Hand-over after the visit to a North American kitchenware chain

They want a household waffle maker for the worktop. It bakes one thick, round Belgian waffle at a time, which breaks into four equal quarters. Their customers cook for a family at weekends and keep the appliance in a cupboard. They plan on 200,000 a year.

What they asked for:

- It plugs into a grounded NEMA 5-15 outlet, 120 V and 60 Hz, and draws no more than 750 W, because a coffee maker shares the circuit.
- The waffle is at least 165 mm across and 25 mm thick, browned alike on both sides, and done within 6 minutes in a hot iron.
- There is nothing to set. The user must see when it is hot enough.
- Closed, it is no more than 340 mm long, 230 mm wide and 110 mm high, and weighs no more than 2 kg.
- It can also be stored standing on end, with its cord stowed on it.
- One hand opens the lid with no more than 8 N. The lid then stays open unaided while both hands are busy with the batter.
- A 10 N knock at the top of the open lid must not tip it over.
- The grips can be held with bare hands after an hour of baking.
- It lasts 10,000 openings.
- If a heating element burns out or the temperature control sticks, neither half may go on heating unchecked.
- Steam must get out, and batter that runs over must not reach live parts.
- People will drag it by the cord. A pull of 150 N must not reach the connections.

Everything else is open, including how the pieces are made and who supplies them.

## Design

**What one thick waffle demands**

I assume 200 g of batter. Heating it by 80 K at 3 J/gK takes 48 kJ, and boiling off 40 g of water takes 90 kJ. At 650 W that is 138,000 / 650 = 212 s, which leaves time for losses within the 6 minutes.

The lid is under half of a 1.8 kg iron, so I take 0.9 kg, centred 123 mm from the hinge. A 10 N knock 260 mm from the hinge puts 2.6 N·m on the lid's stop.

1. **A clamshell, not a turning iron.** A turning iron for a 165 mm waffle with a 10 mm spill rim sweeps a radius of 92.5 mm, so its axis sits at least that high. Half the waffle (12.5 mm) and at least 10 mm of casting and cover above it make 115 mm, over the 110 mm allowed. The clamshell closes to 96 mm.

2. **Two identical plates.** Each cavity is 184 mm across and 13 mm deep. With 2 mm between the rims the waffle is 28 mm thick, and steam leaves through that gap. Opposing studs come within 6 mm, so heat reaches the middle. The cross ribs leave 2.4 mm, where the waffle breaks into quarters. Each rim has two lugs on one diagonal. Turned over, the second plate puts its lugs on the other diagonal, so the lid rests on four. A groove outside the inner lip catches small spills.

**Two hot halves, one thermostat**

3. **Heaters in series.** Two 120 V heaters in parallel would let the lid's 325 W run on if the lower one burnt out, because the thermostat would sit on a cold plate. A second thermostat and fuse in the lid would cure that with more parts and wiring. Two 60 V heaters in series need neither: 60² / 325 = 11.1 ohms each, 120² / 22.2 = 650 W together, and a break in either turns both off.

4. **Control on the lower plate.** A 185 °C disc thermostat switches 5.4 A and is rated for 10 A. A 240 °C thermal fuse lies on the same casting in case the thermostat sticks. A neon lamp across both heaters goes out when the iron is hot.

5. **Heater in the valleys.** The 6.5 mm tube runs between the studs in a loop of 98 by 104 mm, with 2.25 mm of aluminium between it and the batter. It is about 410 mm long, so the sheath gives off 325 / (π × 0.65 × 41) = 3.9 W/cm².

**A lid that parks itself**

6. **Gravity, not friction.** The lid rests at 100 degrees, its weight behind the axis. A hinge stiff enough to hold it anywhere needs 0.9 × 9.81 × 0.123 = 1.1 N·m. That would double the lifting force from 4.7 to 9.4 N, over the 8 N limit.

7. **Stop.** The hinge block's back lands on two buttresses 24 to 30 mm behind the axis. The knock gives 2.6 / 0.027 = 96 N there, or about 110 N with the lid's own weight.

8. **Leads through the hinge.** A loop of wire behind the hinge would lie where the iron stands on end. Instead four leads run along the axis, through the fixed barrel and one hollow 16 mm pivot. They twist as the lid turns, and stay hidden.

**Hands, table and cupboard**

9. **Phenolic where it touches the hot halves.** Handles, hinge housing and hinge block screw to castings near 185 °C. Phenolic does not soften there. Glass-filled PBT is chosen for the housing cover and the knuckle plate, and glass-filled nylon for pivots and cord clamp. How hot these get isn't shown yet, and must be measured against the ratings of their grades.

10. **Grips.** Both are 93 mm wide and reach 38 mm beyond the plate's rim, with 29 mm between them for fingers. The lid's three hot screws sit in wells under silicone plugs.

11. **Standing on end.** The housing's flange and two heels on the hinge block end in one plane, 164 mm behind the plate's centre. Opening the lid would push the heels into the shelf, so they keep it shut. The cord winds round the housing above the flange, and a hook pinches the 7.8 mm cord in a throat 6.4 to 6.9 mm wide.

**Making 200,000 a year**

- Plates: A380 aluminium, die cast, drilled, tapped and PTFE coated. The heater is pressed in and staked last, so each of the eight stakes stands where two valleys cross and a padded anvil can back it.
- Shells: 0.5 mm stainless 304, drawn in one stroke, trimmed and pierced. The cut edge hides inside the plate's rim.
- Phenolic pieces: moulded with 1 degree of draft on most walls, and cored where they would be thick. The housing needs three slides, the block one.
- Thermoplastic pieces: injection moulded. Only the knuckle plate needs slides, one for each bore.
- Lead bracket (galvanised steel) and fuse clip (stainless 301): progressive dies, then tumbling.
- Bought: heaters, thermostat, fuse, lamp, cord with plug, terminals, connectors, grommets, plugs, pads and screws.

**Assembly, with the wires leading**

1. Fit brackets and earth leads to both plates, and thermostat, fuse and clip to the lower one.
2. Snap the lamp into the hinge block. Pass the lid's leads through block and upper shell, and join them to the heater.
3. Close the upper shell, then screw on handle and block, and plug the wells.
4. Set the knuckle plate on the housing's barrel, thread the four leads and slide in the pivots, one astride the leads.
5. Lower the block over the knuckle plate, which traps the pivots, and drive two screws.
6. Wire and close the lower half, screw on its handle, and screw it to the housing.
7. Connect the cord, stow the connectors, clamp the cord, then fit cover and pads.
8. Test insulation, power, cut-off, lamp and lid travel.

**Check against the brief**

- Outlet and power: met, NEMA 5-15 plug, 650 W.
- Waffle size: met, 28 mm thick, 184 mm across at the rim and 174 mm at the cavity floor, in quarters.
- Even browning: to be tested. I estimate 165 °C at the front, 173 °C at the rear and about 200 °C right over the tube. Only the lower plate is sensed.
- Six minutes: to be tested.
- Nothing to set, visible signal: met.
- Size: met, 304 × 204 × 96 mm.
- Mass: not shown. 1.8 kg is the specified figure, against a limit of 2 kg. The masses of all pieces, including the swing-out feet still missing, have to be added up before release.
- Lifting force: met by calculation, 0.9 × 9.81 × 123 / 230 = 4.7 N at the grip's root, less further out.
- Lid stays open: met at rest, at 100 degrees.
- 10 N knock: **missed**. The weight acts roughly 70 mm ahead of the rear feet and the open grip is 310 mm up, so 17.7 × 70 / 310 = 4 N lifts the front feet. A lid flung open does so too. Resisting 10 N needs feet about 105 mm further back, and a 409 mm iron. Sideways it tips over the edge of the 110 mm wide flange at about 17.7 × 55 / 310 = 3 N. Before release the base must get feet, within the closed size, 2 kg and the 8 N for lifting the lid, that swing out behind and to both sides as the lid opens, so that the iron withstands 10 N from the front or either side, and a flung lid. The model still lacks these feet.
- Bare-hand grips: to be tested.
- Burnt-out element: met by the series circuit. Stuck control: the fuse's cut-off is to be tested.
- Steam: met, 2 mm gap. With no latch, rising batter can lift the lid. This stays open: baking trials must show how far, and if the waffle suffers, the lid needs a latch.
- Overflow: to be tested. Sleeved grommets seal the lead holes, and the mouldings have drains.
- Standing on end: met on a level shelf, though the heels span only 51 mm sideways: with the weight about 164 mm up, and about 28 mm inside the line from heel to flange corner, it tips at a lean of about atan(28 / 164) = 10 degrees. The cord's hold is to be tested.
- 150 N cord pull and 10,000 openings: to be tested.

design.py (build123d, millimetres) builds the pieces and their assembly, and ends with product, the parts list, where each made piece names the folder of its shop programs. Its other words: bodies: what moves as one, the first standing still; joins: how the copies of a body hold; joints: a tree, each at 0 in the pose drawn; holds_by: the pair that keeps a setting, or hand, or load; flexible: thin and springy; stops: copies that meet at the end of a range; cables: drawn only; order: each copy with the way it comes from, and how far; show: about six seconds of the product at work; set: formed after fitting; yearly: how many are made in a year; spec: the ratings, loads, sizes and flows of such a product. Part 1 of 2:

FILE: design.py
"""Round Belgian waffle maker, 120 V 650 W."""
from functools import cache
from math import cos, radians, sin, tan

from build123d import *


# Pieces are drawn about the centre of a plate's inner lip, with the hinge toward +y.
LIP_Z = 53  # lower lip above the table
STEAM_GAP = 2
POSE = 46.5
OPEN = 100  # the lid at rest against its stop
DRAFT = 1
SLOPE = tan(radians(DRAFT))

# Cooking plate
WAFFLE_R, PLATE_R, RIM_H = 92, 102, 8
DEPTH, FLOOR_R = 13, 87
CAST_WALL = 2
BACK = -DEPTH - CAST_WALL
OUTER_LIP_Z, GROOVE_Z = -2, -4.3
STUD_FIRST, STUD_PITCH = (18.2, 19), (20.6, 22)
STUD_TOP, STUD_SINK, STUD_LEAN = (10.5, 11.5), 2, 18
GRID_R = 78.5  # studs are cut off outside it
RIB_TOP, RIB_LEAN = 1.8, 19
DIMPLE_D, DIMPLE_DEPTH = 4.5, 0.8
LUG_ANGLE, LUG_SIZE = 45, (6.5, 6)
GATE_W = 36  # trimmed gate at the hinge side
CELLS = {(i, j): (STUD_FIRST[0] + i * STUD_PITCH[0], STUD_FIRST[1] + j * STUD_PITCH[1]) for i in range(4) for j in range(4)}
STUDS = [place for (i, j), place in CELLS.items() if i + j < 5]  # of one quarter
WHOLE_STUDS = [place for (i, j), place in CELLS.items() if max(i, j) < 3 and i + j < 4]

# Heater and its channel: a loop in the valleys between the studs, its ends curled in at the front
TUBE_D, BEND_R = 6.5, 13
TUBE_Z = BACK - 3.5
LOOP_X, LEG_X = (STUD_FIRST[0] + n * STUD_PITCH[0] for n in (1.5, -0.5))
LOOP_Y = STUD_FIRST[1] + 1.5 * STUD_PITCH[1]
VALLEY_X, VALLEY_Y = (first + pitch / 2 for first, pitch in zip(STUD_FIRST, STUD_PITCH))
CHANNEL_END, TUBE_END, PIN_L = -VALLEY_Y, 6 - VALLEY_Y, 10
CHANNEL_WALL, CHANNEL_CREST, UPSET, STAKE_L = 1.8, TUBE_Z - 3, 0.5, 12
STAKES = [*[((s * LOOP_X, n * VALLEY_Y), 90 - s * 90) for s in (1, -1) for n in (1, -1)],  # where two valleys cross, and which way is outward
          *[((n * VALLEY_X, s * LOOP_Y), s * 90) for s in (1, -1) for n in (1, -1)]]

# Shell
SHELL_R, SHELL_H, SHELL_EDGE = 99.5, 30, 5
SHELL_T, SHELL_RIM = 0.5, 6.7
DOME_R, DOME_H = 64, 7
SHELL_HOLE, SHELL_TAB, TAB_RISE = 5, (-62, 62), 2
SHELL_GAP, RIM_GAP = 0.3, 0.6  # to the mouldings
WIRE_H, WIRE_HOLE, WIRE_BORE = 19, 10, 6
SLEEVE_D, SLEEVE_L, SLEEVE_HOLE = 12, 9, 11.3  # the lead grommets' sleeves seal in housing and block

# Bosses on the plate's back
FRONT_SCREW, REAR_SCREWS = (0, -90), [(24, 86.5), (-24, 86.5)]
POSTS = [(37, 72), (-37, 72)]  # back the shell where the hinge pieces bear on it
PEGS, PEG_D, PEG_L = [(22, -78), (-22, -78)], 4, 3  # a handle's pegs enter two hollow posts, which back the shell
BRACKET_SCREWS, BRACKET_Z = [(11, 88), (-11, 88)], -24
THERMOSTAT_X, THERMOSTAT_PITCH, FLANGE_H, FLANGE_T = -22, 24, 1.8, 0.6  # half-inch disc thermostat
THERMOSTAT_Z = BACK - FLANGE_H + 0.3  # the screws draw the flange down, so that the face presses on the casting
THERMOSTAT_SCREWS = [(THERMOSTAT_X + s * THERMOSTAT_PITCH / 2, 0) for s in (1, -1)]
FUSE_X, FUSE_D, FUSE_L, CLIP_ARM = VALLEY_X, 5.5, 28, 11
CLIP_X, CLIP_Z = FUSE_X - CLIP_ARM, BACK - FUSE_D + 0.4  # the clip springs on the fuse
EARTH, EARTH_Z, TAG_T, WASHER_T = (0, 14), -22, 0.8, 0.5
TAPPED = [  # places, height of the face, thread, depth of thread
    ([FRONT_SCREW, *REAR_SCREWS], SHELL_T - SHELL_H, 4, 10),
    ([EARTH], EARTH_Z, 4, 8.5),
    (BRACKET_SCREWS, BRACKET_Z, 3, 6.5),
    (THERMOSTAT_SCREWS, THERMOSTAT_Z, 3, 6.5),
    ([(CLIP_X, 0)], CLIP_Z, 3, 6.5),
]
TAP_DRILL, RUN_OUT = {3: 2.5, 4: 3.3}, {3: 1, 4: 1.5}
CLEAR_3, CLEAR_4, PILOT, PILOT_DEPTH = 3.4, 4.5, 2.4, 11.5

# Stampings
BRACKET_T, BRACKET_R, BRACKET_FRONT, BRACKET_LIP = 0.6, 0.8, LOOP_Y - 10, 6
BRACKET_HALF = [(32, BRACKET_FRONT + 6), (17, 84), (17, 94), (7, 94), (7, 77)]
CLIP_T, CLIP_R, CLIP_W, CLIP_TAIL, CLIP_LIP = 0.3, 1.8, 10, 5, 5
CLIP_REACH = CLIP_ARM + FUSE_D / 2

# Handles
HANDLE_W = 93
HANDLE_BACK, BACK_R = 71, 96  # the ledge bulges back over the plate's posts
SKIRT_R, SKIRT_H, NOSE_R, NOSE_TOP_R = 105, 1, 140, 134
NOSE_LAND, CORNER_R, EDGE_R = 2, 5, 1
LOWER_TOP, LOWER_UNDER = -9, -19
SOLE_BACK, SOLE_R, SOLE_LEAN = 82, 110, 30  # the foot's sole is rounded at the back
UPPER_TOP, UPPER_UNDER = 26, 18
UPPER_HOLLOW = (SKIRT_R + 1.3, UPPER_UNDER - 5, UPPER_TOP - 3)  # radius and height of its mouth, height of its floor
LOWER_HOLLOW = (SKIRT_R + 3.5, LOWER_UNDER - 0.2, LOWER_TOP - 3.5)
HUMP_R, HUMP_H = 110, 32
HANDLE_CROWN, BLOCK_CROWN = 9, 5
MARK_AT, MARK_D = (31.5, -112), 7.5
WALL = 2.5
LEDGE = 3  # under the plate screws' heads
WELL_D, WELL_BOSS, WELL_TOP, PLUG_H = 9.6, 15, HUMP_H + HANDLE_CROWN, 3  # the lid's hot screws lie in plugged wells
DRAIN_D, FOOT_DRAINS, COVER_DRAINS = 2.5, [(16, -93), (-16, -93)], [(14, 74), (-14, 137)]
BOTTOM = 1 - LIP_Z
PAD_D, PAD_H = 8, 3
PAD_Z = PAD_H - LIP_Z
FRONT_PADS, REAR_PADS = [(31, -93), (-31, -93)], [(24, 158), (-24, 158)]

# Hinge
HINGE_Y, HINGE_Z = 123, STEAM_GAP  # the axis lies in the plane of the upper lip
HINGE_W, BARREL_W, KNUCKLE_R = 96, 73.5, 11.5
KNUCKLE_IN, KNUCKLE_OUT, SWING_R = 37.2, 45, 12.4
DECK = HINGE_Z - SWING_R
LEDGE_FRONT, PAD_BAR_W, PAD_BAR_T = 67, 12, 7  # where housing and block lie on the shell
STOP_X, STOP_Y, STOP_T = 32, 153, 4  # two buttresses stop the open lid
HOUSING_TOP_REAR, HOUSING_REAR = 137, 144
STAND_Y = 164  # stored on end, it stands on the housing's flange and the block's two heels
HEEL_X, HEEL_T, HEEL_UNDER, HEEL_TOP = 23, 5, 28.5, 33
FLANGE_HALF = [(55, LEDGE_FRONT - 9, 6), (55, 112, 10), (35, STAND_Y, 2)]  # the cord is wound above this flange
FOOT_T, HOOK_W, HOOK_T, HOOK_H = 4, 70, 3.5, 13  # its upturned edge pinches the cord against the buttresses
BLOCK_R, BLOCK_UNDER, CHEEK_TIP, BACK_LEAN = 104, -1.8, 9.5, 15
BLOCK_NOSE_W, BLOCK_RIB_H, BACK_EDGE = 82, 18, 15.5
KNUCKLE_PLATE_Z, KNUCKLE_PLATE_T, HEAD_SINK = -1.4, 4, 1.3
KNUCKLE_SCREWS, NIB_X = [(40, 105), (-40, 105)], 17
HOOD_T, HOOD_TOP = 2, 17.5  # the knuckle plate arches over the barrel and shuts the block
PIVOT_D, PIVOT_BORE, BARREL_END = 16, 9, 7
CAP_X, CAP_T = 45.3, 2.3
PIVOT_L = CAP_X - BARREL_W / 2 + BARREL_END + 1.5
DUCT_X, DUCT_W = 39.2, 5  # the leads come down a slot in the knuckle into the hollow pivot
TONGUE_T, TONGUE_R = 1.8, 16  # keys the pivot in that slot and lies behind the block's cheek
LAMP_Y, LAMP_Z, LAMP_D, LAMP_L = 115, HUMP_H + BLOCK_CROWN - 0.5, 8, 11

# Cord entry and housing cover
CORD_D, CORD_Y, CORD_Z, CORD_HOLE, CORD_GAP = 7.8, 105, -38, 11.5, 6.4  # HSJ 18/3 heater cord
GROMMET_X = (WALL - HINGE_W) / 2 + (CORD_Z - BOTTOM) * SLOPE
SPLICES, SPLICE_D, SOCKET_Z = [(x, 108) for x in (14, 25, 36)], 5, -22  # live, neutral and earth hang mouth down in sockets
SPLICE_Z = SOCKET_Z - 8
PLUG = (-95, 175, 11)
CLAMP_X, CLAMP_T, CLAMP_RIDGE = -36, 4, 1
CLAMP_Z = CORD_Z - CORD_GAP / 2
CLAMP_SCREWS = [(CLAMP_X, CORD_Y + s * 8) for s in (1, -1)]
COVER_SCREWS, COVER_Z = [(38, 124), (-38, 124), (0, 77)], BOTTOM + 2 * WALL

UP = (Align.CENTER, Align.CENTER, Align.MIN)
DOWN = (Align.CENTER, Align.CENTER, Align.MAX)


def section(*corners, on=Plane.XZ):
    """A polygon; a third number rounds that corner."""
    with BuildSketch(on) as sketch:
        Polygon(*[c[:2] for c in corners], align=None)
        for u, v, *radius in corners:
            if radius:
                fillet(sketch.vertices().sort_by_distance((u, v, 0))[0], radius[0])
    return sketch.sketch


def mirrored(*corners):
    """The corners of the +x half, then those of the other."""
    return [*corners, *[(-c[0], *c[1:]) for c in reversed(corners)]]


def taper(d, z0, z1, draft=DRAFT):
    """A boss or core pin, d across at z0, that grows toward z1."""
    with BuildPart() as pin:
        revolve(section((0, z0), (d / 2, z0), (d / 2 + abs(z1 - z0) * tan(radians(draft)), z1), (0, z1)), Axis.Z)
    return pin.part


def spread(part, places):
    return [Pos(*place) * part for place in places]


def heater_path(end):
    with BuildLine(Plane.XY.offset(TUBE_Z)) as path:
        FilletPolyline(*mirrored((LEG_X, end), (LEG_X, -LOOP_Y), (LOOP_X, -LOOP_Y), (LOOP_X, LOOP_Y)), radius=BEND_R)
    return path.wire()


def grid(inset=0):
    """Studs and cross rib; with an inset, the hollows behind them."""
    top, floor, crest = -STUD_SINK - 1.25 * inset, -DEPTH - inset - 0.05, -0.2 - 3.3 * inset
    shrink, grow = 0.65 * inset, (top - floor) * tan(radians(STUD_LEAN))
    with BuildPart() as stud:
        with BuildSketch(Plane.XY.offset(floor)):
            Rectangle(*[size + 2 * (grow - shrink) for size in STUD_TOP])
        extrude(amount=top - floor, taper=STUD_LEAN)
        fillet(stud.edges().filter_by_position(Axis.Z, floor + 1, 0), 0.8)
        with Locations((0, 0, floor)):
            Box(*[pitch - 0.5 for pitch in STUD_PITCH], 1, align=DOWN)
        fillet(stud.faces().filter_by(Plane.XY).sort_by(Axis.Z)[1].inner_wires()[0].edges(), 0.8)
    with BuildPart() as quarter:
        add(spread(stud.part, WHOLE_STUDS if inset else STUDS))
        add(taper(2 * (GRID_R - 0.85 * inset), top, floor - 1, STUD_LEAN), mode=Mode.INTERSECT)
        if not inset:
            with Locations(*[(x, y, top) for x, y in WHOLE_STUDS]):
                Cone(DIMPLE_D / 4, DIMPLE_D / 2, DIMPLE_DEPTH, align=DOWN, mode=Mode.SUBTRACT)
    with BuildPart() as ribs:
        x = RIB_TOP / 2 + (crest - floor) * tan(radians(RIB_LEAN))
        rib = mirrored((x + 1, floor - 1), (x + 1, floor), (x, floor, 0.8), (RIB_TOP / 2, crest, 0.7))
        extrude([section(*rib, on=plane).face() for plane in (Plane.XZ, Plane.YZ)], WAFFLE_R + 4, both=True)
    half = [quarter.part, quarter.part.mirror(Plane.YZ)]
    return [ribs.part, *half, *[Rot(Z=180) * part for part in half]]


def channel_section():  # the tube is pressed into its round seat
    r, root = TUBE_D / 2, -STUD_SINK - 1.3
    with BuildSketch(Plane.XZ) as channel:
        Polygon(*mirrored(*[(r + CHANNEL_WALL + 2 * SLOPE * (z - CHANNEL_CREST), z) for z in (CHANNEL_CREST, root)]), align=None)
        Polygon(*mirrored((r + 0.08, CHANNEL_CREST), (r, TUBE_Z)), align=None, mode=Mode.SUBTRACT)
        with Locations((0, TUBE_Z)):
            Circle(r, mode=Mode.SUBTRACT)
    return channel.sketch.face()


def tapped_hole(z, thread, depth):
    r, end = TAP_DRILL[thread] / 2, z + depth + RUN_OUT[thread]
    with BuildPart() as hole:
        revolve(section((0, z), (thread / 2, z), (thread / 2, z + depth), (r, z + depth), (r, end), (0, end + 0.6 * r)), Axis.Z)
    return hole.part


@cache
def plate_body():
    """The plate as cast, without its screw holes."""
    lip, under = WAFFLE_R + 2, GROOVE_Z - CAST_WALL
    with BuildPart() as waffle:
        revolve(section((0, -DEPTH), (FLOOR_R, -DEPTH, 3), (WAFFLE_R, 0, 0.7), (lip, 0), (lip, 1), (0, 1)), Axis.Z)
        add(grid(), mode=Mode.SUBTRACT)
    with BuildPart() as fittings:  # heater channel, bosses, posts and gate
        sweep(Pos(LEG_X, CHANNEL_END) * channel_section(), heater_path(CHANNEL_END))
        add([Pos(*place) * taper(2 * thread, z, under + 0.5, 1.5) for places, z, thread, _ in TAPPED for place in places])
        add(spread(taper(6, SHELL_T - SHELL_H, under + 0.5, 1.5), POSTS))
        add(spread(taper(2 * PEG_D, SHELL_T - SHELL_H, under + 0.5, 1.5), PEGS))
        add(spread(taper(PEG_D - 0.5, 10 - SHELL_H, -SHELL_H, 2.5), PEGS), mode=Mode.SUBTRACT)
        with BuildSketch(Plane.XY.offset(3 - SHELL_H)):
            for boss, post in zip(REAR_SCREWS, POSTS):
                SlotCenterPoint((Vector(boss) + Vector(post)) / 2, post, CAST_WALL)
        extrude(amount=SHELL_H - 3 + under, taper=-DRAFT)
        with Locations((THERMOSTAT_X, 0, BACK)):  # solid rib under the thermostat's face
            Box(THERMOSTAT_PITCH, 11, under - BACK, align=UP)
        with BuildSketch(Plane.XY.offset(BACK - 3.5)):  # the fuse lies between this web and the clip's lip
            with Locations((CLIP_X, 0)):
                Rectangle(CLIP_ARM - FUSE_D / 2 - 0.3, 2.5, align=(Align.MIN, Align.CENTER))
        extrude(amount=under - BACK + 3.5, taper=-1.5)
        with BuildSketch(Plane.XY.offset(-RIM_H)):
            with Locations((0, PLATE_R - 0.02)):
                Rectangle(GATE_W, 4, align=(Align.CENTER, Align.MAX))
            Circle(PLATE_R - 1, mode=Mode.SUBTRACT)
        extrude(amount=CAST_WALL)
    with BuildPart() as lug:
        with BuildSketch(Plane.XY.offset(GROOVE_Z - 0.5)):
            with Locations((WAFFLE_R - 1, 0)):
                Rectangle(*LUG_SIZE, align=(Align.MIN, Align.CENTER))
        extrude(amount=STEAM_GAP - GROOVE_Z + 0.5, taper=3)
        fillet(lug.edges().filter_by_position(Axis.Z, GROOVE_Z, 5), 1)
    with BuildPart() as plate:
        revolve(section((0, 0), (lip, 0, 0.7), (lip + 0.8, GROOVE_Z, 1), (PLATE_R - 3.2, GROOVE_Z, 1), (PLATE_R - 2.6, OUTER_LIP_Z, 0.8),
                        (PLATE_R - 0.3, OUTER_LIP_Z, 1), (PLATE_R, -RIM_H), (SHELL_R + 0.5, -RIM_H), (SHELL_R + 0.3, under),
                        (WAFFLE_R - 0.1, under, 1), (FLOOR_R + 1.4, BACK, 5), (0, BACK)), Axis.Z)
        add(grid(CAST_WALL), mode=Mode.SUBTRACT)
        add(fittings.part)
        add(waffle.part, mode=Mode.SUBTRACT)
        with PolarLocations(0, 2, LUG_ANGLE):
            add(lug.part)
    return plate.part


def make_plate(staked=True):
    with BuildPart() as lip:  # at each stake the channel's outer crest is upset over the tube
        with Locations((0, 0, CHANNEL_CREST + UPSET)):
            Box(TUBE_D / 2 + 0.5, STAKE_L, 1.5, align=(Align.MIN, Align.CENTER, Align.MIN))
        with Locations((0, 0, TUBE_Z)):
            Cylinder(TUBE_D / 2, STAKE_L, rotation=(90, 0, 0), mode=Mode.SUBTRACT)
    with BuildPart() as plate:
        add(plate_body())
        add([Pos(*place) * tapped_hole(*hole) for places, *hole in TAPPED for place in places], mode=Mode.SUBTRACT)
        if staked:
            with Locations(*[Location(place, turn) for place, turn in STAKES]):
                add(lip.part)
                with Locations((0, 0, CHANNEL_CREST + UPSET)):
                    Box(TUBE_D, STAKE_L, 1, align=(Align.MIN, Align.CENTER, Align.MAX), mode=Mode.SUBTRACT)
    return plate.part


def shell_form(inset=0):
    """The shell as a solid; with an inset, the room inside it."""
    r, z = SHELL_R - inset, inset - SHELL_H
    with BuildPart() as form:
        with BuildSketch(Plane.XZ) as profile:
            with BuildLine():
                Polyline((0, z - DOME_H), (0, -SHELL_RIM), (r, -SHELL_RIM), (r, z), (DOME_R, z))
                TangentArc((0, z - DOME_H), (DOME_R, z), tangent=(1, 0))
            make_face()
            fillet(profile.vertices().sort_by_distance((r, z, 0))[0], SHELL_EDGE - inset)
            fillet(profile.vertices().sort_by_distance((DOME_R, z, 0))[0], 10)
        revolve(axis=Axis.Z)
    return form.part


def make_shell():
    with BuildPart() as shell:
        add(shell_form())
        add(shell_form(SHELL_T), mode=Mode.SUBTRACT)
        with Locations(FRONT_SCREW, *REAR_SCREWS, *PEGS):
            Hole(SHELL_HOLE / 2)
        with Locations(Location((0, SHELL_R, -WIRE_H), (90, 0, 0))):
            Cylinder(WIRE_HOLE / 2, 4, mode=Mode.SUBTRACT)
    return shell.part


def body_room(way, rim_r=PLATE_R + RIM_GAP):
    """What shell and plate take out of a moulding; way is 1 in the lid and -1 in the base."""
    corners = [(0, SHELL_H), (SHELL_R + SHELL_GAP, SHELL_H, 4), (SHELL_R + SHELL_GAP + 0.4, RIM_H + RIM_GAP), (rim_r, RIM_H + RIM_GAP), (rim_r + 0.3, -8), (0, -8)]
    with BuildPart() as room:
        revolve(section(*[(r, way * h, *rest) for r, h, *rest in corners]), Axis.Z)
    return room.part


def handle_plan(inset=0):
    with BuildSketch() as plan:
        with Locations((0, -HANDLE_BACK - BACK_R)):
            Circle(BACK_R - inset)
        Rectangle(HANDLE_W - 2 * inset, 2 * NOSE_R + 20, mode=Mode.INTERSECT)
    return plan.face()


def paddle(top, under, root_r, end, hump=False):
    """A handle's blank: the profile above the parting, and a leg from its underside down to end."""
    parting = under + NOSE_LAND
    with BuildPart() as blank:
        revolve(section((HANDLE_BACK - 5, parting), (NOSE_R, parting), *top, (HANDLE_BACK - 5, top[-1][1])), Axis.Z)
        extrude(Pos(Z=parting) * handle_plan(), 25, taper=DRAFT, mode=Mode.INTERSECT)
        if hump:
            add(crown(HANDLE_W + 2, 0, HANDLE_CROWN), mode=Mode.INTERSECT)
            fillet(blank.edges().filter_by_position(Axis.Z, HUMP_H, 50).sort_by(Axis.Y)[0], 4)
            fillet(blank.edges().filter_by_position(Axis.Z, HUMP_H, 50).sort_by(Axis.Y)[-1], 1.5)
        fillet([blank.edges().sort_by_distance((s * HANDLE_W / 2, -NOSE_TOP_R + 4, parting + 3))[0] for s in (1, -1)], CORNER_R)
        extrude(blank.faces().sort_by(Axis.Z)[0], parting - end, taper=DRAFT)
        revolve(section((root_r, under, 3), (150, under), (150, end), (SKIRT_R - 0.5, end)), Axis.Z, mode=Mode.SUBTRACT)
        for z in (under, top[0][1]):
            fillet(blank.edges().filter_by_position(Axis.Z, z - 0.01, z + 0.01).sort_by(Axis.Y)[0], EDGE_R)
    return blank.part


def finger_hollow(mouth_r, mouth_z, floor):
    """The hollow under a paddle, inside its rim."""
    depth = floor - mouth_z
    with BuildPart() as hollow:
        revolve(section((mouth_r, mouth_z), (mouth_r + 0.4 * depth, floor, 4), (NOSE_TOP_R - 0.5, floor, 4), (NOSE_TOP_R + 0.5 * depth, mouth_z)), Axis.Z)
        with BuildSketch(Plane.XY.offset(mouth_z - 1)):
            Rectangle(HANDLE_W - 6, NOSE_R + 10, align=(Align.CENTER, Align.MAX))
        extrude(amount=20, taper=3, mode=Mode.INTERSECT)
        fillet([e for e in hollow.edges() if abs(e.center().X) > 40 and e.center().Z > floor - 0.01], 2.5)
    return hollow.part


def sole(inset=0):
    return Pos(0, -SOLE_BACK - SOLE_R) * taper(2 * (SOLE_R - inset), BOTTOM, 0, SOLE_LEAN)


def handle_pockets(way):  # foot and hump are cored from the shell's side, round a rib and the bosses of screw and pegs
    mouth, floor = (RIM_H, WELL_TOP) if way > 0 else (2 - SHELL_H, PAD_Z + LEDGE)
    with BuildPart() as pockets:
        extrude(Pos(Z=mouth) * handle_plan(LEDGE), abs(floor - mouth), (0, 0, way), taper=DRAFT)
        add(taper(2 * (PLATE_R - 0.5 if way > 0 else SHELL_R - 1), floor, mouth), mode=Mode.INTERSECT)
        add(crown(HANDLE_W + 2, 0, HANDLE_CROWN, LEDGE) if way > 0 else sole(LEDGE + 0.5), mode=Mode.INTERSECT)
        extrude(section(*mirrored((2, mouth), (2.5, floor))), 160, both=True, mode=Mode.SUBTRACT)
        add([Pos(*FRONT_SCREW) * taper(WELL_BOSS, mouth, floor), *spread(taper(2 * PEG_D, mouth, floor), PEGS)], mode=Mode.SUBTRACT)
    return pockets.part


def pegs(way):
    return spread(taper(PEG_D - 0.1, way * (SHELL_H - PEG_L), way * (SHELL_H + 1)), PEGS)


def make_lower_handle():
    top = [(NOSE_TOP_R, LOWER_TOP), (SKIRT_R + 0.6, LOWER_TOP, 4), (SKIRT_R + 0.2, -SKIRT_H, 1.2)]
    with BuildPart() as handle:
        add(paddle(top, LOWER_UNDER, SKIRT_R + 0.2, BOTTOM))
        add(sole(), mode=Mode.INTERSECT)
        add([body_room(-1), handle_pockets(-1)], mode=Mode.SUBTRACT)
        add(finger_hollow(*LOWER_HOLLOW), mode=Mode.SUBTRACT)
        add(pegs(-1))
        with Locations(FRONT_SCREW):
            add(taper(WELL_D, -SHELL_H - LEDGE, BOTTOM, 0.5), mode=Mode.SUBTRACT)
            Hole(CLEAR_4 / 2)
        add(spread(taper(PAD_D + 0.4, PAD_Z, BOTTOM), FRONT_PADS) + spread(taper(DRAIN_D, PAD_Z + LEDGE, BOTTOM), FOOT_DRAINS), mode=Mode.SUBTRACT)
    return handle.part

def crown(width, z0, rise, inset=0):
    """A drafted section with an arched top, drawn out along y."""
    x0, x1, side = width / 2 - inset, width / 2 - inset - (HUMP_H - inset - z0) * SLOPE, HUMP_H - inset
    with BuildPart() as bar:
        with BuildSketch(Plane.XZ):
            with BuildLine():
                Polyline((x1, side), (x0, z0), (-x0, z0), (-x1, side))
                ThreePointArc((-x1, side), (0, side + rise), (x1, side))
            make_face()
        extrude(amount=160, both=True)
    return bar.part


def screw_well():
    return taper(WELL_D, SHELL_H + LEDGE, WELL_TOP + 4, 0.5)

def make_upper_handle():
    top = [(NOSE_TOP_R + 1.5, UPPER_TOP), (HUMP_R + 2.5, UPPER_TOP, 3), (HUMP_R - 6, WELL_TOP + 2)]
    with BuildPart() as handle:
        add(paddle(top, UPPER_UNDER, SKIRT_R + 1.5, SKIRT_H, hump=True))
        add([body_room(1), handle_pockets(1)], mode=Mode.SUBTRACT)
        add(finger_hollow(*UPPER_HOLLOW), mode=Mode.SUBTRACT)
        add(pegs(1))
        with Locations(*[(x, y, UPPER_HOLLOW[2]) for x, y in mirrored(MARK_AT)]):
            Cylinder(MARK_D / 2, 1, mode=Mode.SUBTRACT)
        with Locations(FRONT_SCREW):
            add(screw_well(), mode=Mode.SUBTRACT)
            Hole(CLEAR_4 / 2)
    return handle.part


def housing_form(inset=0):
    """The hinge housing as a solid; with an inset, the room inside it."""
    r, deck = KNUCKLE_R - inset, DECK - inset
    end = BARREL_W / 2 - (BARREL_END if inset else 0)
    with BuildPart() as barrel:
        with BuildSketch(Plane.YZ):
            with BuildLine():
                arc = CenterArc((HINGE_Y, HINGE_Z), r, DRAFT, 180 - 2 * DRAFT)
                Polyline(arc @ 0, arc @ 0 - (arc % 0) * 16, arc @ 1 + (arc % 1) * 16, arc @ 1)
            make_face()
        extrude(amount=50, both=True)
        extrude(section(*mirrored((end + 20 * SLOPE, HINGE_Z - 20), (end - 20 * SLOPE, HINGE_Z + 20))), 160, both=True, mode=Mode.INTERSECT)
        fillet(barrel.edges().filter_by(GeomType.ELLIPSE), EDGE_R)
    with BuildPart() as form:
        extrude(section((LEDGE_FRONT + inset, BOTTOM), (HOUSING_REAR - inset, BOTTOM), (HOUSING_TOP_REAR - inset + inset / 6, deck, 3 - inset / 2),
                        (LEDGE_FRONT + inset + 1, deck), on=Plane.YZ), 60, both=True)
        x = HINGE_W / 2 - inset
        extrude(section(*mirrored((x, BOTTOM), (x - (deck - BOTTOM) * SLOPE, deck))), 160, both=True, mode=Mode.INTERSECT)
        fillet([e for e in form.edges() if abs(e.center().X) > 40 and e.center().Z > BOTTOM + 1], EDGE_R)
        ledge = -SHELL_H - (LEDGE if inset else 0)
        revolve(section((0, ledge), (SHELL_R + SHELL_GAP + inset, ledge, 4 + inset), (SHELL_R + SHELL_GAP + inset + 0.5, 0), (0, 0)), Axis.Z, mode=Mode.SUBTRACT)
        add(barrel.part)
    return form.part


def housing_holes():  # for the pivots, the cord and the leads, by the way they are cored
    pivot = taper(PIVOT_D + 0.25, BARREL_W / 2 - BARREL_END - 1, 90, 0.5)
    return {"+X": [Location((0, HINGE_Y, HINGE_Z), (0, 90, 0)) * pivot],
            "-X": [Location((0, HINGE_Y, HINGE_Z), (0, -90, 0)) * pivot,
                   Location((0, CORD_Y, CORD_Z), (0, -90, 0)) * taper(CORD_HOLE, HINGE_W / 2 - WALL - 1, 90, 0.5)],
            "-Y": [Location((0, SHELL_R + 4, -WIRE_H), (90, 0, 0)) * taper(SLEEVE_HOLE, 0, 70, 0.5)]}


def make_hinge_housing():
    saddle, tilt = CLAMP_Z + CORD_GAP, radians(OPEN - BACK_LEAN)
    with BuildPart() as inside:
        add(spread(taper(7, COVER_Z, DECK - 1), COVER_SCREWS) + spread(taper(6.5, CLAMP_Z, DECK - 1), CLAMP_SCREWS))
        groove = saddle + CLAMP_RIDGE + 0.2
        extrude(Pos(CLAMP_X, CORD_Y) * section(*mirrored((1.4, groove), (2, saddle), (3.6, saddle), (4.1, DECK - 1))), 8, both=True)
        with BuildSketch(Plane.XY.offset(-SHELL_H - PAD_BAR_T)):
            with Locations(*[(x, LEDGE_FRONT + 1) for x, _ in REAR_SCREWS]):
                Rectangle(PAD_BAR_W, 29, align=(Align.CENTER, Align.MIN))
        extrude(amount=PAD_BAR_T, taper=-DRAFT)
        with BuildSketch(Plane.XY.offset(SOCKET_Z)):
            SlotCenterPoint(SPLICES[1], SPLICES[2], SPLICE_D + 6)
        extrude(amount=DECK - 1 - SOCKET_Z, taper=-DRAFT)
        add(spread(taper(SPLICE_D - 0.15, SOCKET_Z + 8, SOCKET_Z, 0.5), SPLICES), mode=Mode.SUBTRACT)
        for places, z in ((COVER_SCREWS, COVER_Z), (CLAMP_SCREWS, CLAMP_Z)):
            add(spread(taper(PILOT, z + PILOT_DEPTH, z, 0.5), places), mode=Mode.SUBTRACT)
    with BuildPart() as buttress:
        rear, front = [(y, HINGE_Z + ((y - HINGE_Y) * cos(tilt) - KNUCKLE_R) / sin(tilt)) for y in (STOP_Y, STOP_Y - 6)]
        extrude(section((STOP_Y - 20, BOTTOM), (STOP_Y + 1, BOTTOM), (*rear, 1), front, (STOP_Y - 20, DECK - 1), on=Plane.YZ), STOP_T, both=True)
        extrude(section(*mirrored((STOP_T / 2 + 0.8, BOTTOM), (STOP_T / 2, rear[1] + 1))), 160, both=True, mode=Mode.INTERSECT)
    with BuildPart() as flange:
        extrude(section(*mirrored(*FLANGE_HALF), on=Plane.XY.offset(BOTTOM)), FOOT_T, (0, 0, 1), taper=DRAFT)
        with BuildSketch(Plane.XY.offset(BOTTOM + FOOT_T)):
            with Locations((0, STAND_Y - 0.2)):
                RectangleRounded(HOOK_W, HOOK_T, 1.5, align=(Align.CENTER, Align.MAX))
        extrude(amount=HOOK_H, taper=DRAFT)
        fillet(flange.edges().group_by(Axis.Z)[-1], EDGE_R)
    with BuildPart() as housing:
        add([housing_form(), flange.part, *spread(buttress.part, [(STOP_X, 0), (-STOP_X, 0)])])
        add(housing_form(WALL) - inside.part, mode=Mode.SUBTRACT)
        add(sum(housing_holes().values(), spread(taper(PAD_D + 0.4, PAD_Z, BOTTOM), REAR_PADS)), mode=Mode.SUBTRACT)
        with Locations(*[(x, y, -SHELL_H) for x, y in REAR_SCREWS]):
            Hole(CLEAR_4 / 2, PAD_BAR_T)
    return housing.part


def make_housing_cover():
    with BuildPart() as cover:
        with BuildSketch(Plane.XY.offset(BOTTOM)) as plan:
            add(housing_form(WALL).faces().sort_by(Axis.Z)[0].moved(Pos(Z=-BOTTOM)))
            offset(amount=-0.25)
        extrude(amount=WALL, dir=(0, 0, 1))
        add(spread(taper(10.5, COVER_Z, BOTTOM + 1, 3), COVER_SCREWS))
        add(housing_form(WALL + 0.25), mode=Mode.INTERSECT)
        add(spread(taper(6.2, COVER_Z - WALL, BOTTOM), COVER_SCREWS) + spread(taper(DRAIN_D, COVER_Z, BOTTOM), COVER_DRAINS), mode=Mode.SUBTRACT)
        with Locations(*COVER_SCREWS):
            Hole(CLEAR_3 / 2, 60)
    return cover.part


def make_cord_clamp():
    with BuildPart() as clamp:
        with BuildSketch():
            SlotOverall(24, 8, rotation=90)
            with Locations(*[(0, y - CORD_Y) for _, y in CLAMP_SCREWS]):
                Circle(CLEAR_3 / 2, mode=Mode.SUBTRACT)
        extrude(amount=-CLAMP_T)
        extrude(section(*mirrored((1.3, 0), (0.7, CLAMP_RIDGE, 0.5))), 4, both=True)  # kinks the cord into the saddle's groove
    return clamp.part


def block_form(inset=0):
    """The hinge block as a solid; its back lies on the housing's buttresses when the lid is open."""
    lean = radians(BACK_LEAN)
    back = [(HINGE_Y + (KNUCKLE_R - inset - h * sin(lean)) / cos(lean), h) for h in (BLOCK_UNDER, 45)]
    with BuildPart() as form:
        extrude(section((LEDGE_FRONT - 1, BLOCK_UNDER), *back, (LEDGE_FRONT + 0.5, 45), on=Plane.YZ), 60, both=True)
        add(crown(HINGE_W + 0.6, BLOCK_UNDER, BLOCK_CROWN, inset), mode=Mode.INTERSECT)
        fillet(form.edges().filter_by_position(Axis.Z, HUMP_H, 50).filter_by_position(Axis.X, -1, 1), 3 - inset / 2)
        if inset:
            add(taper(2 * (BLOCK_R + inset), BLOCK_UNDER, 45), mode=Mode.SUBTRACT)
        else:
            fillet([e for e in form.edges() if abs(e.center().X) > 40 and e.center().Z > 1], 0.8)
            plan = mirrored((BLOCK_NOSE_W / 2 - 5, LEDGE_FRONT - 5), (BLOCK_NOSE_W / 2 + 25, LEDGE_FRONT + 25), (BLOCK_NOSE_W / 2 + 25, 150))
            extrude(section(*plan, on=Plane.XY.offset(BLOCK_UNDER)), 45, taper=DRAFT, mode=Mode.INTERSECT)
    return form.part


def block_top_holes():
    return [*spread(screw_well(), REAR_SCREWS), Pos(0, LAMP_Y) * taper(LAMP_D + 3, LAMP_Z, 45)]


def block_wire_hole():
    return Location((0, BLOCK_R + 4, WIRE_H), (90, 0, 0)) * taper(SLEEVE_HOLE - 0.05, 0, 70, 0.5)


def heel_slabs():
    with BuildPart() as slab:
        extrude(section(*mirrored(*[(HEEL_T / 2 + (HEEL_TOP - z) * SLOPE, z) for z in (BLOCK_UNDER, HEEL_TOP + 3)])), STAND_Y + 1, (0, 1, 0))
    return spread(slab.part, [(HEEL_X, 0), (-HEEL_X, 0)])


def make_hinge_block():
    seat = KNUCKLE_PLATE_Z + KNUCKLE_PLATE_T
    with BuildPart() as room:
        add(block_form(WALL))
        add(spread(taper(7, seat, 40), KNUCKLE_SCREWS), mode=Mode.SUBTRACT)
        for x, y in KNUCKLE_SCREWS:  # webs tie each boss to the cheek and to the front wall
            for turn in (0, 90 if x > 0 else -90):
                extrude(Location((x, y), turn) * section(*mirrored((1.25, seat), (1.6, 40))), 12, Vector(0, -1, 0).rotate(Axis.Z, turn), mode=Mode.SUBTRACT)
        add(spread(taper(PILOT, seat + PILOT_DEPTH, seat, 0.5), KNUCKLE_SCREWS))
        for x in (HEEL_X, -HEEL_X):  # ribs from the ledge to the heels
            extrude(Pos(x, 0) * section(*mirrored((1.5, BLOCK_RIB_H), (1.9, 40))), 160, both=True, mode=Mode.SUBTRACT)
    with BuildPart() as heels:  # their undersides clear the housing when the lid is open
        extrude(section((HINGE_Y + 6, BACK_EDGE), (HINGE_Y + 8, BACK_EDGE), (STAND_Y, HEEL_UNDER), (STAND_Y - 0.1, HEEL_TOP, 2), (HINGE_Y + 1.5, HEEL_TOP + 1.5), on=Plane.YZ), 30, both=True)
        add(Part(heel_slabs()), mode=Mode.INTERSECT)
    with BuildPart() as block:
        add([block_form(), *spread(taper(WELL_BOSS, WELL_TOP, SHELL_H + 1, 10), REAR_SCREWS)])
        add([room.part, body_room(1, BLOCK_R)], mode=Mode.SUBTRACT)
        with BuildSketch(Plane.XY.offset(SHELL_H)):  # air gap between shell and front wall
            Circle(BLOCK_R - 0.8)
            Rectangle(HINGE_W - 2 * WALL - 1.5, 250, mode=Mode.INTERSECT)
        extrude(amount=RIM_H - SHELL_H, taper=-DRAFT, mode=Mode.SUBTRACT)
        with Locations((0, BLOCK_R - 1, SHELL_H)):  # drains that gap when the lid is open
            Box(6, BLOCK_R - LEDGE_FRONT + 1, 2, align=(Align.CENTER, Align.MAX, Align.CENTER), mode=Mode.SUBTRACT)
        with BuildSketch(Plane.YZ):
            with Locations((HINGE_Y, 0)):
                Circle(SWING_R)
                Rectangle(2 * SWING_R, 5, align=(Align.CENTER, Align.MAX))
            with Locations((HINGE_Y, CHEEK_TIP)):
                Rectangle(20, 20, align=(Align.MIN, Align.MAX))
        extrude(amount=60, both=True, mode=Mode.SUBTRACT)
        # The back clears the barrel when the lid is open
        extrude(section(*mirrored((KNUCKLE_IN + 0.8, 0), (KNUCKLE_IN + 0.3, BACK_EDGE)), on=Plane.XZ.offset(-HINGE_Y)), 20, dir=(0, 1, 0), mode=Mode.SUBTRACT)
        add(heels.part)
        add([*block_top_holes(), block_wire_hole()], mode=Mode.SUBTRACT)
        with Locations(*REAR_SCREWS):
            Hole(CLEAR_4 / 2)
        with Locations((0, LAMP_Y)):
            Hole(LAMP_D / 2)
    return block.part


def barrel_room():
    """What the barrel sweeps out of the knuckle plate as the lid opens."""
    with BuildPart() as room:
        with BuildSketch(Plane.YZ):
            with BuildLine():
                arc = CenterArc((HINGE_Y, 0), SWING_R, OPEN, 180 - DRAFT - OPEN)
                rear, front = arc @ 0 - (arc % 0) * 20, arc @ 1 + (arc % 1) * 15
                Polyline(arc @ 0, rear, (rear.X, front.Y), front, arc @ 1)
            make_face()
        extrude(amount=50, both=True)
        extrude(section(*mirrored((KNUCKLE_IN + 20 * SLOPE, -20), (KNUCKLE_IN - 20 * SLOPE, 20))), 160, both=True, mode=Mode.INTERSECT)
    return room.part


def knuckle_bore():
    return taper(PIVOT_D + 0.1, KNUCKLE_IN - 1, 90, 0.5)


def make_knuckle_plate():
    with BuildPart() as knuckles:
        revolve(section((0, 0), (KNUCKLE_OUT, 0), (KNUCKLE_OUT - 0.4, KNUCKLE_R, 0.8), (0, KNUCKLE_R)), Axis.X)
        mirror(about=Plane.YZ)
    with BuildPart() as hood:  # its upstand bears on the block's back
        with BuildSketch(Plane.YZ):
            with Locations((HINGE_Y, 0)):
                Circle(SWING_R + HOOD_T)
                Polygon((-3, 0), (10, 0), (10, HOOD_TOP), (2.4, HOOD_TOP), (2.3, SWING_R + HOOD_T + 0.7), (-2.5, SWING_R + HOOD_T - 0.3), align=None)
        extrude(amount=50, both=True)
        extrude(section(*mirrored((DUCT_X - 0.3, 0), (DUCT_X - 0.3 - 20 * SLOPE, 20))), 160, both=True, mode=Mode.INTERSECT)
        add(block_form(WALL + 0.1), mode=Mode.INTERSECT)
    with BuildPart() as plate:
        with BuildSketch(Plane.XY.offset(KNUCKLE_PLATE_Z)):
            with Locations((0, HINGE_Y - KNUCKLE_R + 2)):
                Rectangle(2 * KNUCKLE_OUT - 0.2, 30, align=(Align.CENTER, Align.MAX))
            Circle(BLOCK_R + WALL + 0.3, mode=Mode.SUBTRACT)
        extrude(amount=KNUCKLE_PLATE_T)
        add([Pos(0, HINGE_Y) * knuckles.part, hood.part])
        add([barrel_room(), *[Location((0, HINGE_Y, 0), (0, turn, 0)) * knuckle_bore() for turn in (90, -90)]], mode=Mode.SUBTRACT)
        with BuildSketch(Plane.XY.offset(PIVOT_D / 2 - 1)):
            with Locations(*mirrored((DUCT_X + 5, HINGE_Y))):
                RectangleRounded(10, DUCT_W + 0.2, 1)
        extrude(amount=5, taper=-DRAFT, mode=Mode.SUBTRACT)
        with Locations(*[(s * NIB_X, HINGE_Y - SWING_R - 0.1, KNUCKLE_PLATE_Z) for s in (1, -1)]):
            Box(1.6, 2.5, 1.8, align=(Align.CENTER, Align.MAX, Align.MAX))
        add(spread(taper(6.2, KNUCKLE_PLATE_Z + HEAD_SINK, KNUCKLE_PLATE_Z), KNUCKLE_SCREWS), mode=Mode.SUBTRACT)
        with Locations(*KNUCKLE_SCREWS):
            Hole(CLEAR_3 / 2)
    return plate.part


def make_pivot():
    """Turns with the lid. It is slotted from its tip, so that it slides in astride the threaded leads."""
    r, bore = PIVOT_D / 2, PIVOT_BORE / 2
    with BuildPart() as pivot:
        revolve(section((0, CAP_T), (KNUCKLE_R - 0.1, CAP_T, 0.5), (KNUCKLE_R, 0), (r + 0.05, 0), (r - 0.09, 1.2 - PIVOT_L), (r - 0.8, -PIVOT_L),
                        (bore + 0.3, -PIVOT_L, 1.2), (bore, 0), (0, 0)), Axis.Z)
        with BuildSketch():
            with Locations((bore + 0.5, 0)):
                Rectangle(TONGUE_R - bore - 0.5, DUCT_W, align=(Align.MIN, Align.CENTER))
        extrude(amount=-TONGUE_T)
        with BuildSketch(Plane.XY.offset(-TONGUE_T)):
            Rectangle(KNUCKLE_R, DUCT_W, align=(Align.MIN, Align.CENTER))
        extrude(amount=-PIVOT_L, taper=-DRAFT / 2, mode=Mode.SUBTRACT)
    return pivot.part


def bent_lip(width, lip, t, r):
    """The edge of a strip that lies under z = 0, bent up at x = 0."""
    with BuildPart() as bend:
        extrude(section((-r - 1, 0), (0, 0, r), (0, lip - t), (t, lip - t), (t, -t, r + t), (-r - 1, -t)), width / 2, both=True)
    return bend.part


def make_bracket():  # keeps the leads off the heater
    half = BRACKET_HALF[0][0]
    with BuildPart() as bracket:
        extrude(section(*mirrored((half, BRACKET_FRONT + BRACKET_R), *[(*c, 1.5) for c in BRACKET_HALF]), on=Plane.XY), BRACKET_T, dir=(0, 0, -1))
        add(Location((0, BRACKET_FRONT), -90) * bent_lip(2 * half, BRACKET_LIP, BRACKET_T, BRACKET_R))
        with Locations(*BRACKET_SCREWS):
            Hole(CLEAR_3 / 2)
    return bracket.part


def make_fuse_clip():
    x, y = CLIP_REACH - CLIP_R, CLIP_W / 2
    with BuildPart() as clip:
        extrude(section((x, y), (-CLIP_TAIL, y, 1), (-CLIP_TAIL, -y, 1), (x, -y), on=Plane.XY), CLIP_T, dir=(0, 0, -1))
        add(Pos(CLIP_REACH, 0) * bent_lip(CLIP_W, CLIP_LIP, CLIP_T, CLIP_R))
        Hole(CLEAR_3 / 2)
    return clip.part


def make_screw(d, length, head_d, head_h, pointed=False):
    tip = [(0.1 * d, -length), (d / 2, 0.8 * d - length)] if pointed else [(0.39 * d, -length), (d / 2, 0.12 * d - length)]
    with BuildPart() as screw:
        revolve(section((0, -length), *tip, (d / 2, 0), (head_d / 2, 0), (head_d / 2, head_h, 0.55 * head_h), (0, head_h)), Axis.Z)
        with BuildSketch(Plane.XY.offset(head_h)):
            for turn in (0, 90):
                Rectangle(d, d / 4, rotation=turn)
        extrude(amount=-head_h / 2, mode=Mode.SUBTRACT)
    return screw.part


def make_heater():
    with BuildPart() as heater:
        with BuildSketch(Plane.XZ.offset(-TUBE_END)):
            with Locations((LEG_X, TUBE_Z)):
                Circle(TUBE_D / 2)
        sweep(path=heater_path(TUBE_END))
        with Locations(*[Location((x, TUBE_END, TUBE_Z), (-90, 0, 0)) for x in (LEG_X, -LEG_X)]):
            Cylinder(2.5, 3, align=UP)
            Cylinder(1, PIN_L, align=UP)
    return heater.part


def make_thermostat():  # its flange as drawn down by the screws
    with BuildPart() as thermostat:
        Cylinder(8, 10, align=DOWN)
        with BuildSketch(Plane.XY.offset(THERMOSTAT_Z - BACK)):
            SlotCenterToCenter(THERMOSTAT_PITCH, 7, rotation=90)
            with GridLocations(0, THERMOSTAT_PITCH, 1, 2):
                Circle(CLEAR_3 / 2, mode=Mode.SUBTRACT)
        extrude(amount=-FLANGE_T)
        with Locations(*[(x, 0, -10) for x in (10, -10)]):
            Box(12, 6.3, 0.8, align=DOWN)  # 6.3 mm tabs
    return thermostat.part


def make_fuse():  # in its sleeve
    with BuildPart() as fuse:
        Cylinder(FUSE_D / 2, FUSE_L, rotation=(90, 0, 0))
        Cylinder(0.5, FUSE_L + 12, rotation=(90, 0, 0))
    return fuse.part


def make_earth_tag():
    with BuildPart() as tag:
        with BuildSketch():
            Circle(4)
            Rectangle(12, 4, align=(Align.MIN, Align.CENTER))
            Circle(2.15, mode=Mode.SUBTRACT)
        extrude(amount=-TAG_T)
        with Locations((9.5, 0, -1.8)):
            Cylinder(2, 6, rotation=(0, 90, 0))
    return tag.part


def make_shell_tab():  # 6.3 mm weld tab, joggled so that its receptacle lies along the shell
    with BuildPart() as tab:
        extrude(section((-3.5, 0), (3.5, 0), (3.5, TAB_RISE), (12, TAB_RISE), (12, TAB_RISE + 0.8), (2.7, TAB_RISE + 0.8), (2.7, 0.8), (-3.5, 0.8)), 6.3 / 2, both=True)
    return tab.part


def make_washer(d):  # drawn flat, without teeth or waves
    with BuildPart() as washer:
        Cylinder(d / 2, WASHER_T, align=UP)
        Hole(2.15)
    return washer.part


def make_grommet(bore, hole, panel, sleeve=None):
    r, z = hole / 2, panel / 2
    flange = [(bore / 2, z + 1.5), (r + 1.5, z + 1.5, 0.8), (r + 1.5, z), (r, z)]
    with BuildPart() as grommet:
        revolve(section(*flange, *[(u, -v, *rest) for u, v, *rest in reversed(sleeve or flange)]), Axis.Z)
    return grommet.part


def make_lead_grommet():
    r = SLEEVE_D / 2
    return make_grommet(WIRE_BORE, WIRE_HOLE, 1, [(WIRE_BORE / 2, SLEEVE_L), (r - 1, SLEEVE_L), (r, SLEEVE_L - 1.5), (r, 0.5), (WIRE_HOLE / 2, 0.5)])


def make_well_plug():
    r = WELL_D / 2
    with BuildPart() as plug:
        revolve(section((0, 0), (r + 0.25, 0, 0.3), (r + 0.25, 0.6 - PLUG_H), (r - 0.2, -PLUG_H), (r - 1.5, -PLUG_H), (r - 1.5, -2), (0, -2)), Axis.Z)
    return plug.part


def make_lamp():
    r = LAMP_D / 2
    with BuildPart() as lamp:
        revolve(section((0, 2), (r + 1, 2, 1.5), (r + 1, 0), (r - 0.05, 0), (r - 0.05, -2.2), (r + 0.4, -2.2), (r - 0.05, -6), (r - 0.05, -LAMP_L), (0, -LAMP_L)), Axis.Z)
        with Locations(*[(x, 0, -LAMP_L) for x in (2.5, -2.5)]):
            Cylinder(0.7, 2, align=DOWN)
    return lamp.part


def make_splice():
    with BuildPart() as splice:
        revolve(section((0, 0), (3.5, 0), (3.5, 6), (SPLICE_D / 2, 8), (SPLICE_D / 2, 15, 2), (0, 15)), Axis.Z)
    return splice.part

def make_pad():
    with BuildPart() as pad:
        Cone(0.42 * PAD_D, PAD_D / 2, PAD_H, align=DOWN)
    return pad.part

def make_plug():  # NEMA 5-15P
    with BuildPart() as plug:
        Box(26, 28, 22, align=(Align.CENTER, Align.MIN, Align.CENTER))
        fillet(plug.edges().filter_by(Axis.Y), 6)
        with Locations(Location((0, 0, 0), (90, 0, 0))):
            Cone(7, CORD_D / 2 + 1, 16, align=UP)
        with Locations((6.35, 36, 5), (-6.35, 36, 5)):
            Box(1.5, 16, 6.35)
        with Locations((0, 37.5, -6.9)):
            Cylinder(2.4, 19, rotation=(90, 0, 0))
    return plug.part


base = Pos(0, 0, LIP_Z)
lid = base * Pos(0, HINGE_Y, HINGE_Z) * Rot(-POSE, 0, 0) * Pos(0, -HINGE_Y, 0)
top = lid * Rot(0, 180, 0)  # the upper plate and shell are the lower ones turned over
FLIP = Rot(180, 0, 0)

if __name__ == "__main__":
    plate, shell, heater, bracket, pivot = make_plate(), make_shell(), make_heater(), make_bracket(), make_pivot()
    tag, washer, splice, pad, grommet = make_earth_tag(), make_washer(8), make_splice(), make_pad(), make_lead_grommet()
    wave_washer, well_plug = make_washer(9), make_well_plug()
    m4x16, m4x12, m4x8 = [make_screw(4, length, 8, 3.1) for length in (16, 12, 8)]
    m3x6, tapper, shell_tab = make_screw(3, 6, 5.6, 2.4), make_screw(2.9, 13, 5.5, 2.4, True), make_shell_tab()
    halves = (base, top)
    assembly = Compound(children=[
        *[half * plate for half in halves],  # Plate
        *[half * shell for half in halves],  # Shell
        base * make_lower_handle(),  # Lower handle-1
        lid * make_upper_handle(),  # Upper handle-1
        base * make_hinge_housing(),  # Hinge housing-1
        base * make_housing_cover(),  # Housing cover-1
        lid * make_hinge_block(),  # Hinge block-1
        lid * make_knuckle_plate(),  # Knuckle plate-1
        *[lid * Location((s * CAP_X, HINGE_Y, 0), (0, s * 90, 90 + s * 90)) * pivot for s in (1, -1)],  # Pivot
        *[half * heater for half in halves],  # Heater
        *[half * Pos(Z=BRACKET_Z) * bracket for half in halves],  # Bracket
        base * Location((THERMOSTAT_X, 0, BACK), 90) * make_thermostat(),  # Thermostat-1
        base * Pos(FUSE_X, 0, BACK - FUSE_D / 2) * make_fuse(),  # Thermal fuse-1
        base * Pos(CLIP_X, 0, CLIP_Z) * make_fuse_clip(),  # Fuse clip-1
        *[half * Location((*EARTH, EARTH_Z), 90) * tag for half in halves],  # Earth tag
        *[half * Pos(*EARTH, EARTH_Z - TAG_T - WASHER_T) * washer for half in halves],  # Toothed washer
        *[half * Pos(*SHELL_TAB, SHELL_T - SHELL_H) * shell_tab for half in halves],  # Shell earth tab
        *[half * Location((0, SHELL_R - 0.4, -WIRE_H), (90, 0, 0)) * grommet for half in halves],  # Lead grommet
        base * Location((GROMMET_X, CORD_Y, CORD_Z), (0, 90 + DRAFT, 0)) * make_grommet(CORD_D, CORD_HOLE, WALL),  # Cord grommet-1
        base * Pos(CLAMP_X, CORD_Y, CLAMP_Z) * make_cord_clamp(),  # Cord clamp-1
        *[base * Pos(*place, SPLICE_Z) * splice for place in SPLICES],  # Crimp connector
        lid * Pos(0, LAMP_Y, LAMP_Z) * make_lamp(),  # Neon lamp-1
        Pos(*PLUG) * make_plug(),  # Plug-1
        *[half * Pos(*FRONT_SCREW, -SHELL_H - LEDGE - WASHER_T) * wave_washer for half in halves],  # Wave washer
        *[half * Pos(*FRONT_SCREW, -SHELL_H - LEDGE - WASHER_T) * FLIP * m4x12 for half in halves],  # Handle screw
        *[base * Pos(*p, -SHELL_H - PAD_BAR_T) * FLIP * m4x16 for p in REAR_SCREWS],  # Housing screw
        *[top * Pos(*p, -SHELL_H - LEDGE) * FLIP * m4x12 for p in REAR_SCREWS],  # Block screw
        *[lid * Pos(*p, WELL_TOP - 0.2) * well_plug for p in (FRONT_SCREW, *REAR_SCREWS)],  # Well plug
        *[half * Pos(*EARTH, EARTH_Z - TAG_T - WASHER_T) * FLIP * m4x8 for half in halves],  # Earth screw
        *[half * Pos(*p, BRACKET_Z - BRACKET_T) * FLIP * m3x6 for half in halves for p in BRACKET_SCREWS],  # Bracket screw
        *[base * Pos(*p, THERMOSTAT_Z - FLANGE_T) * FLIP * m3x6 for p in THERMOSTAT_SCREWS],  # Thermostat screw
        base * Pos(CLIP_X, 0, CLIP_Z - CLIP_T) * FLIP * m3x6,  # Clip screw-1
        *[lid * Pos(*p, KNUCKLE_PLATE_Z + HEAD_SINK) * FLIP * tapper for p in KNUCKLE_SCREWS],  # Knuckle screw
        *[base * Pos(*p, CLAMP_Z - CLAMP_T) * FLIP * tapper for p in CLAMP_SCREWS],  # Clamp screw
        *[base * Pos(*p, COVER_Z - WALL) * FLIP * tapper for p in COVER_SCREWS],  # Cover screw
        *[base * Pos(*p, PAD_Z) * pad for p in FRONT_PADS + REAR_PADS],  # Foot pad
    ])


def world(frame, point):
    return [round(v, 2) for v in (frame * Pos(*point)).position]


def cable(colour, *runs, d=2):
    """A lead through runs of (frame, points)."""
    stops = [("base" if frame is base else "lid", Vector(world(frame, p))) for frame, points in runs for p in points]
    ways = [(stops[min(k + 1, len(stops) - 1)][1] - stops[max(k - 1, 0)][1]).normalized() for k in range(len(stops))]
    return {"d": d, "finish": f"{colour} rubber", "through": [[body, list(p), list(way)] for (body, p), way in zip(stops, ways)]}


def lane(k):
    """From outside a shell through its grommet, and over the bracket toward the centre."""
    x, z, turn = 2.1 * (k - 2), BRACKET_Z - 3, radians((162, 234, 90, 306, 18)[k])
    bundle = [(1.8 * cos(turn), SHELL_R + dy, 1.8 * sin(turn) - WIRE_H) for dy in (SLEEVE_L + 2, 2, -4)]
    return [*bundle, (x, 87, z + 5), (x, 78, z), (x, 68, z), (x, BRACKET_FRONT - 2, z)]


def crossing(k):
    """Up into the barrel and along its axis, where the leads twist; then, fixed in the lid, through pivot, knuckle and block."""
    u, v = ((-1.05, -0.7), (1.05, -0.7), (-0.5, 1.2), (1.3, 1))[k]
    x, y = (DUCT_X + CAP_X - TONGUE_T) / 2 - v, HINGE_Y + u
    barrel = [(-20 + v, y, DECK - 10), (-18 + v, y, HINGE_Z - 6), (-10, y, HINGE_Z + v)]
    block = [(CAP_X - PIVOT_L, y, v), (x - 5, y, v), (x, y, 6), (x, y, 14), (x, y - 6, 16 + u), (HEEL_X + 7, y - 11, 13 + v), (HEEL_X - 7, y - 10, 15 + v)]
    return [(base, barrel), (lid, block)]


def onto(x, y, z):
    return [(x, y + 14, z - 8), (x, y + 5, z - 1), (x, y, z)]


def splice_end(k):
    x, y = SPLICES[k]
    return [(x - 7, y + 4, SPLICE_Z - 11), (x, y, SPLICE_Z - 5), (x, y, SPLICE_Z + 10)]


plug_end = Vector(PLUG) - Vector(0, 15, LIP_Z)
cord = [plug_end, plug_end - Vector(0, 25, 5), (GROMMET_X - 26, CORD_Y + 6, CORD_Z - 4), *[(x, CORD_Y, CORD_Z) for x in (GROMMET_X - 10, GROMMET_X, CLAMP_X, CLAMP_X + 12)]]
left_pin, right_pin = [onto(s * LEG_X, TUBE_END + PIN_L, TUBE_Z) for s in (-1, 1)]
to_left, to_right = [(-LEG_X, 20, -29), *left_pin], [(LEG_X, 20, -29), *right_pin]
tab_in, tab_out = [[(THERMOSTAT_X, s * dy, BACK - 10.6) for dy in (25, 15)] for s in (-1, 1)]
fuse_in, fuse_out = [(FUSE_X, s * (FUSE_L / 2 + 6), BACK - FUSE_D / 2) for s in (1, -1)]
tails = [[(x, LAMP_Y, LAMP_Z - LAMP_L - dz) for dz in (5, 2)] for x in (-2.5, 2.5)]
earth_tag = onto(EARTH[0], EARTH[1] + 12, EARTH_Z - 1.8)
shell_tab_end = [(SHELL_TAB[0] + dx, SHELL_TAB[1], SHELL_T + TAB_RISE + 0.4 - SHELL_H) for dx in (36, 22, 11)]

# Live, thermal fuse, thermostat, lower heater, upper heater and neutral in series, so that the lid never heats alone; the lamp lies across both heaters
# Each plate and each shell is earthed
# The leads are 250 C glass-braided wire, crimped or spot welded at their ends; the cord is 0.8 m long
cables = [
    cable("black", (base, cord), d=CORD_D),
    *[cable(colour, (base, [cord[-1], *splice_end(k)])) for k, colour in enumerate(("black", "white", "green"))],
    cable("red", (base, [*splice_end(0)[::-1], *lane(4), *onto(*fuse_in)])),
    cable("red", (base, [fuse_out, (FUSE_X - 4, -26, -24), (14, -14, -31), (-10, -16, -31), (-19, -27, -28), *tab_in])),
    cable("red", (base, [*tab_out[::-1], (-13, 28, -30), (-2, 12, -32), *right_pin])),
    cable("red", (base, [*lane(1), *to_left][::-1]), *crossing(0), (top, [*lane(3), *to_right])),
    cable("white", (base, splice_end(1)[::-1]), *crossing(1), (top, [*lane(1), *to_left])),
    cable("red", (base, [*tab_out[::-1], (-16, 33, -28), *lane(0)[::-1]]), *crossing(3), (lid, [(2, LAMP_Y + 3, 17), *tails[0]]), d=1.4),
    cable("white", (lid, tails[1][::-1]), (top, [*lane(0), *to_left]), d=1.4),
    cable("green", (base, [*splice_end(2)[::-1], *lane(2), *earth_tag])),
    cable("green", (base, splice_end(2)[::-1]), *crossing(2), (top, [*lane(2), *earth_tag])),
    *[cable("green", (half, [*earth_tag[::-1], (-14, 44, -28), *shell_tab_end])) for half in (base, top)],
]


def copies(name, *numbers):
    return [f"{name}-{n}" for n in numbers or (1,)]


def put(names, way, travel=40):
    return {"put": names, "from": list(way), "travel": travel}
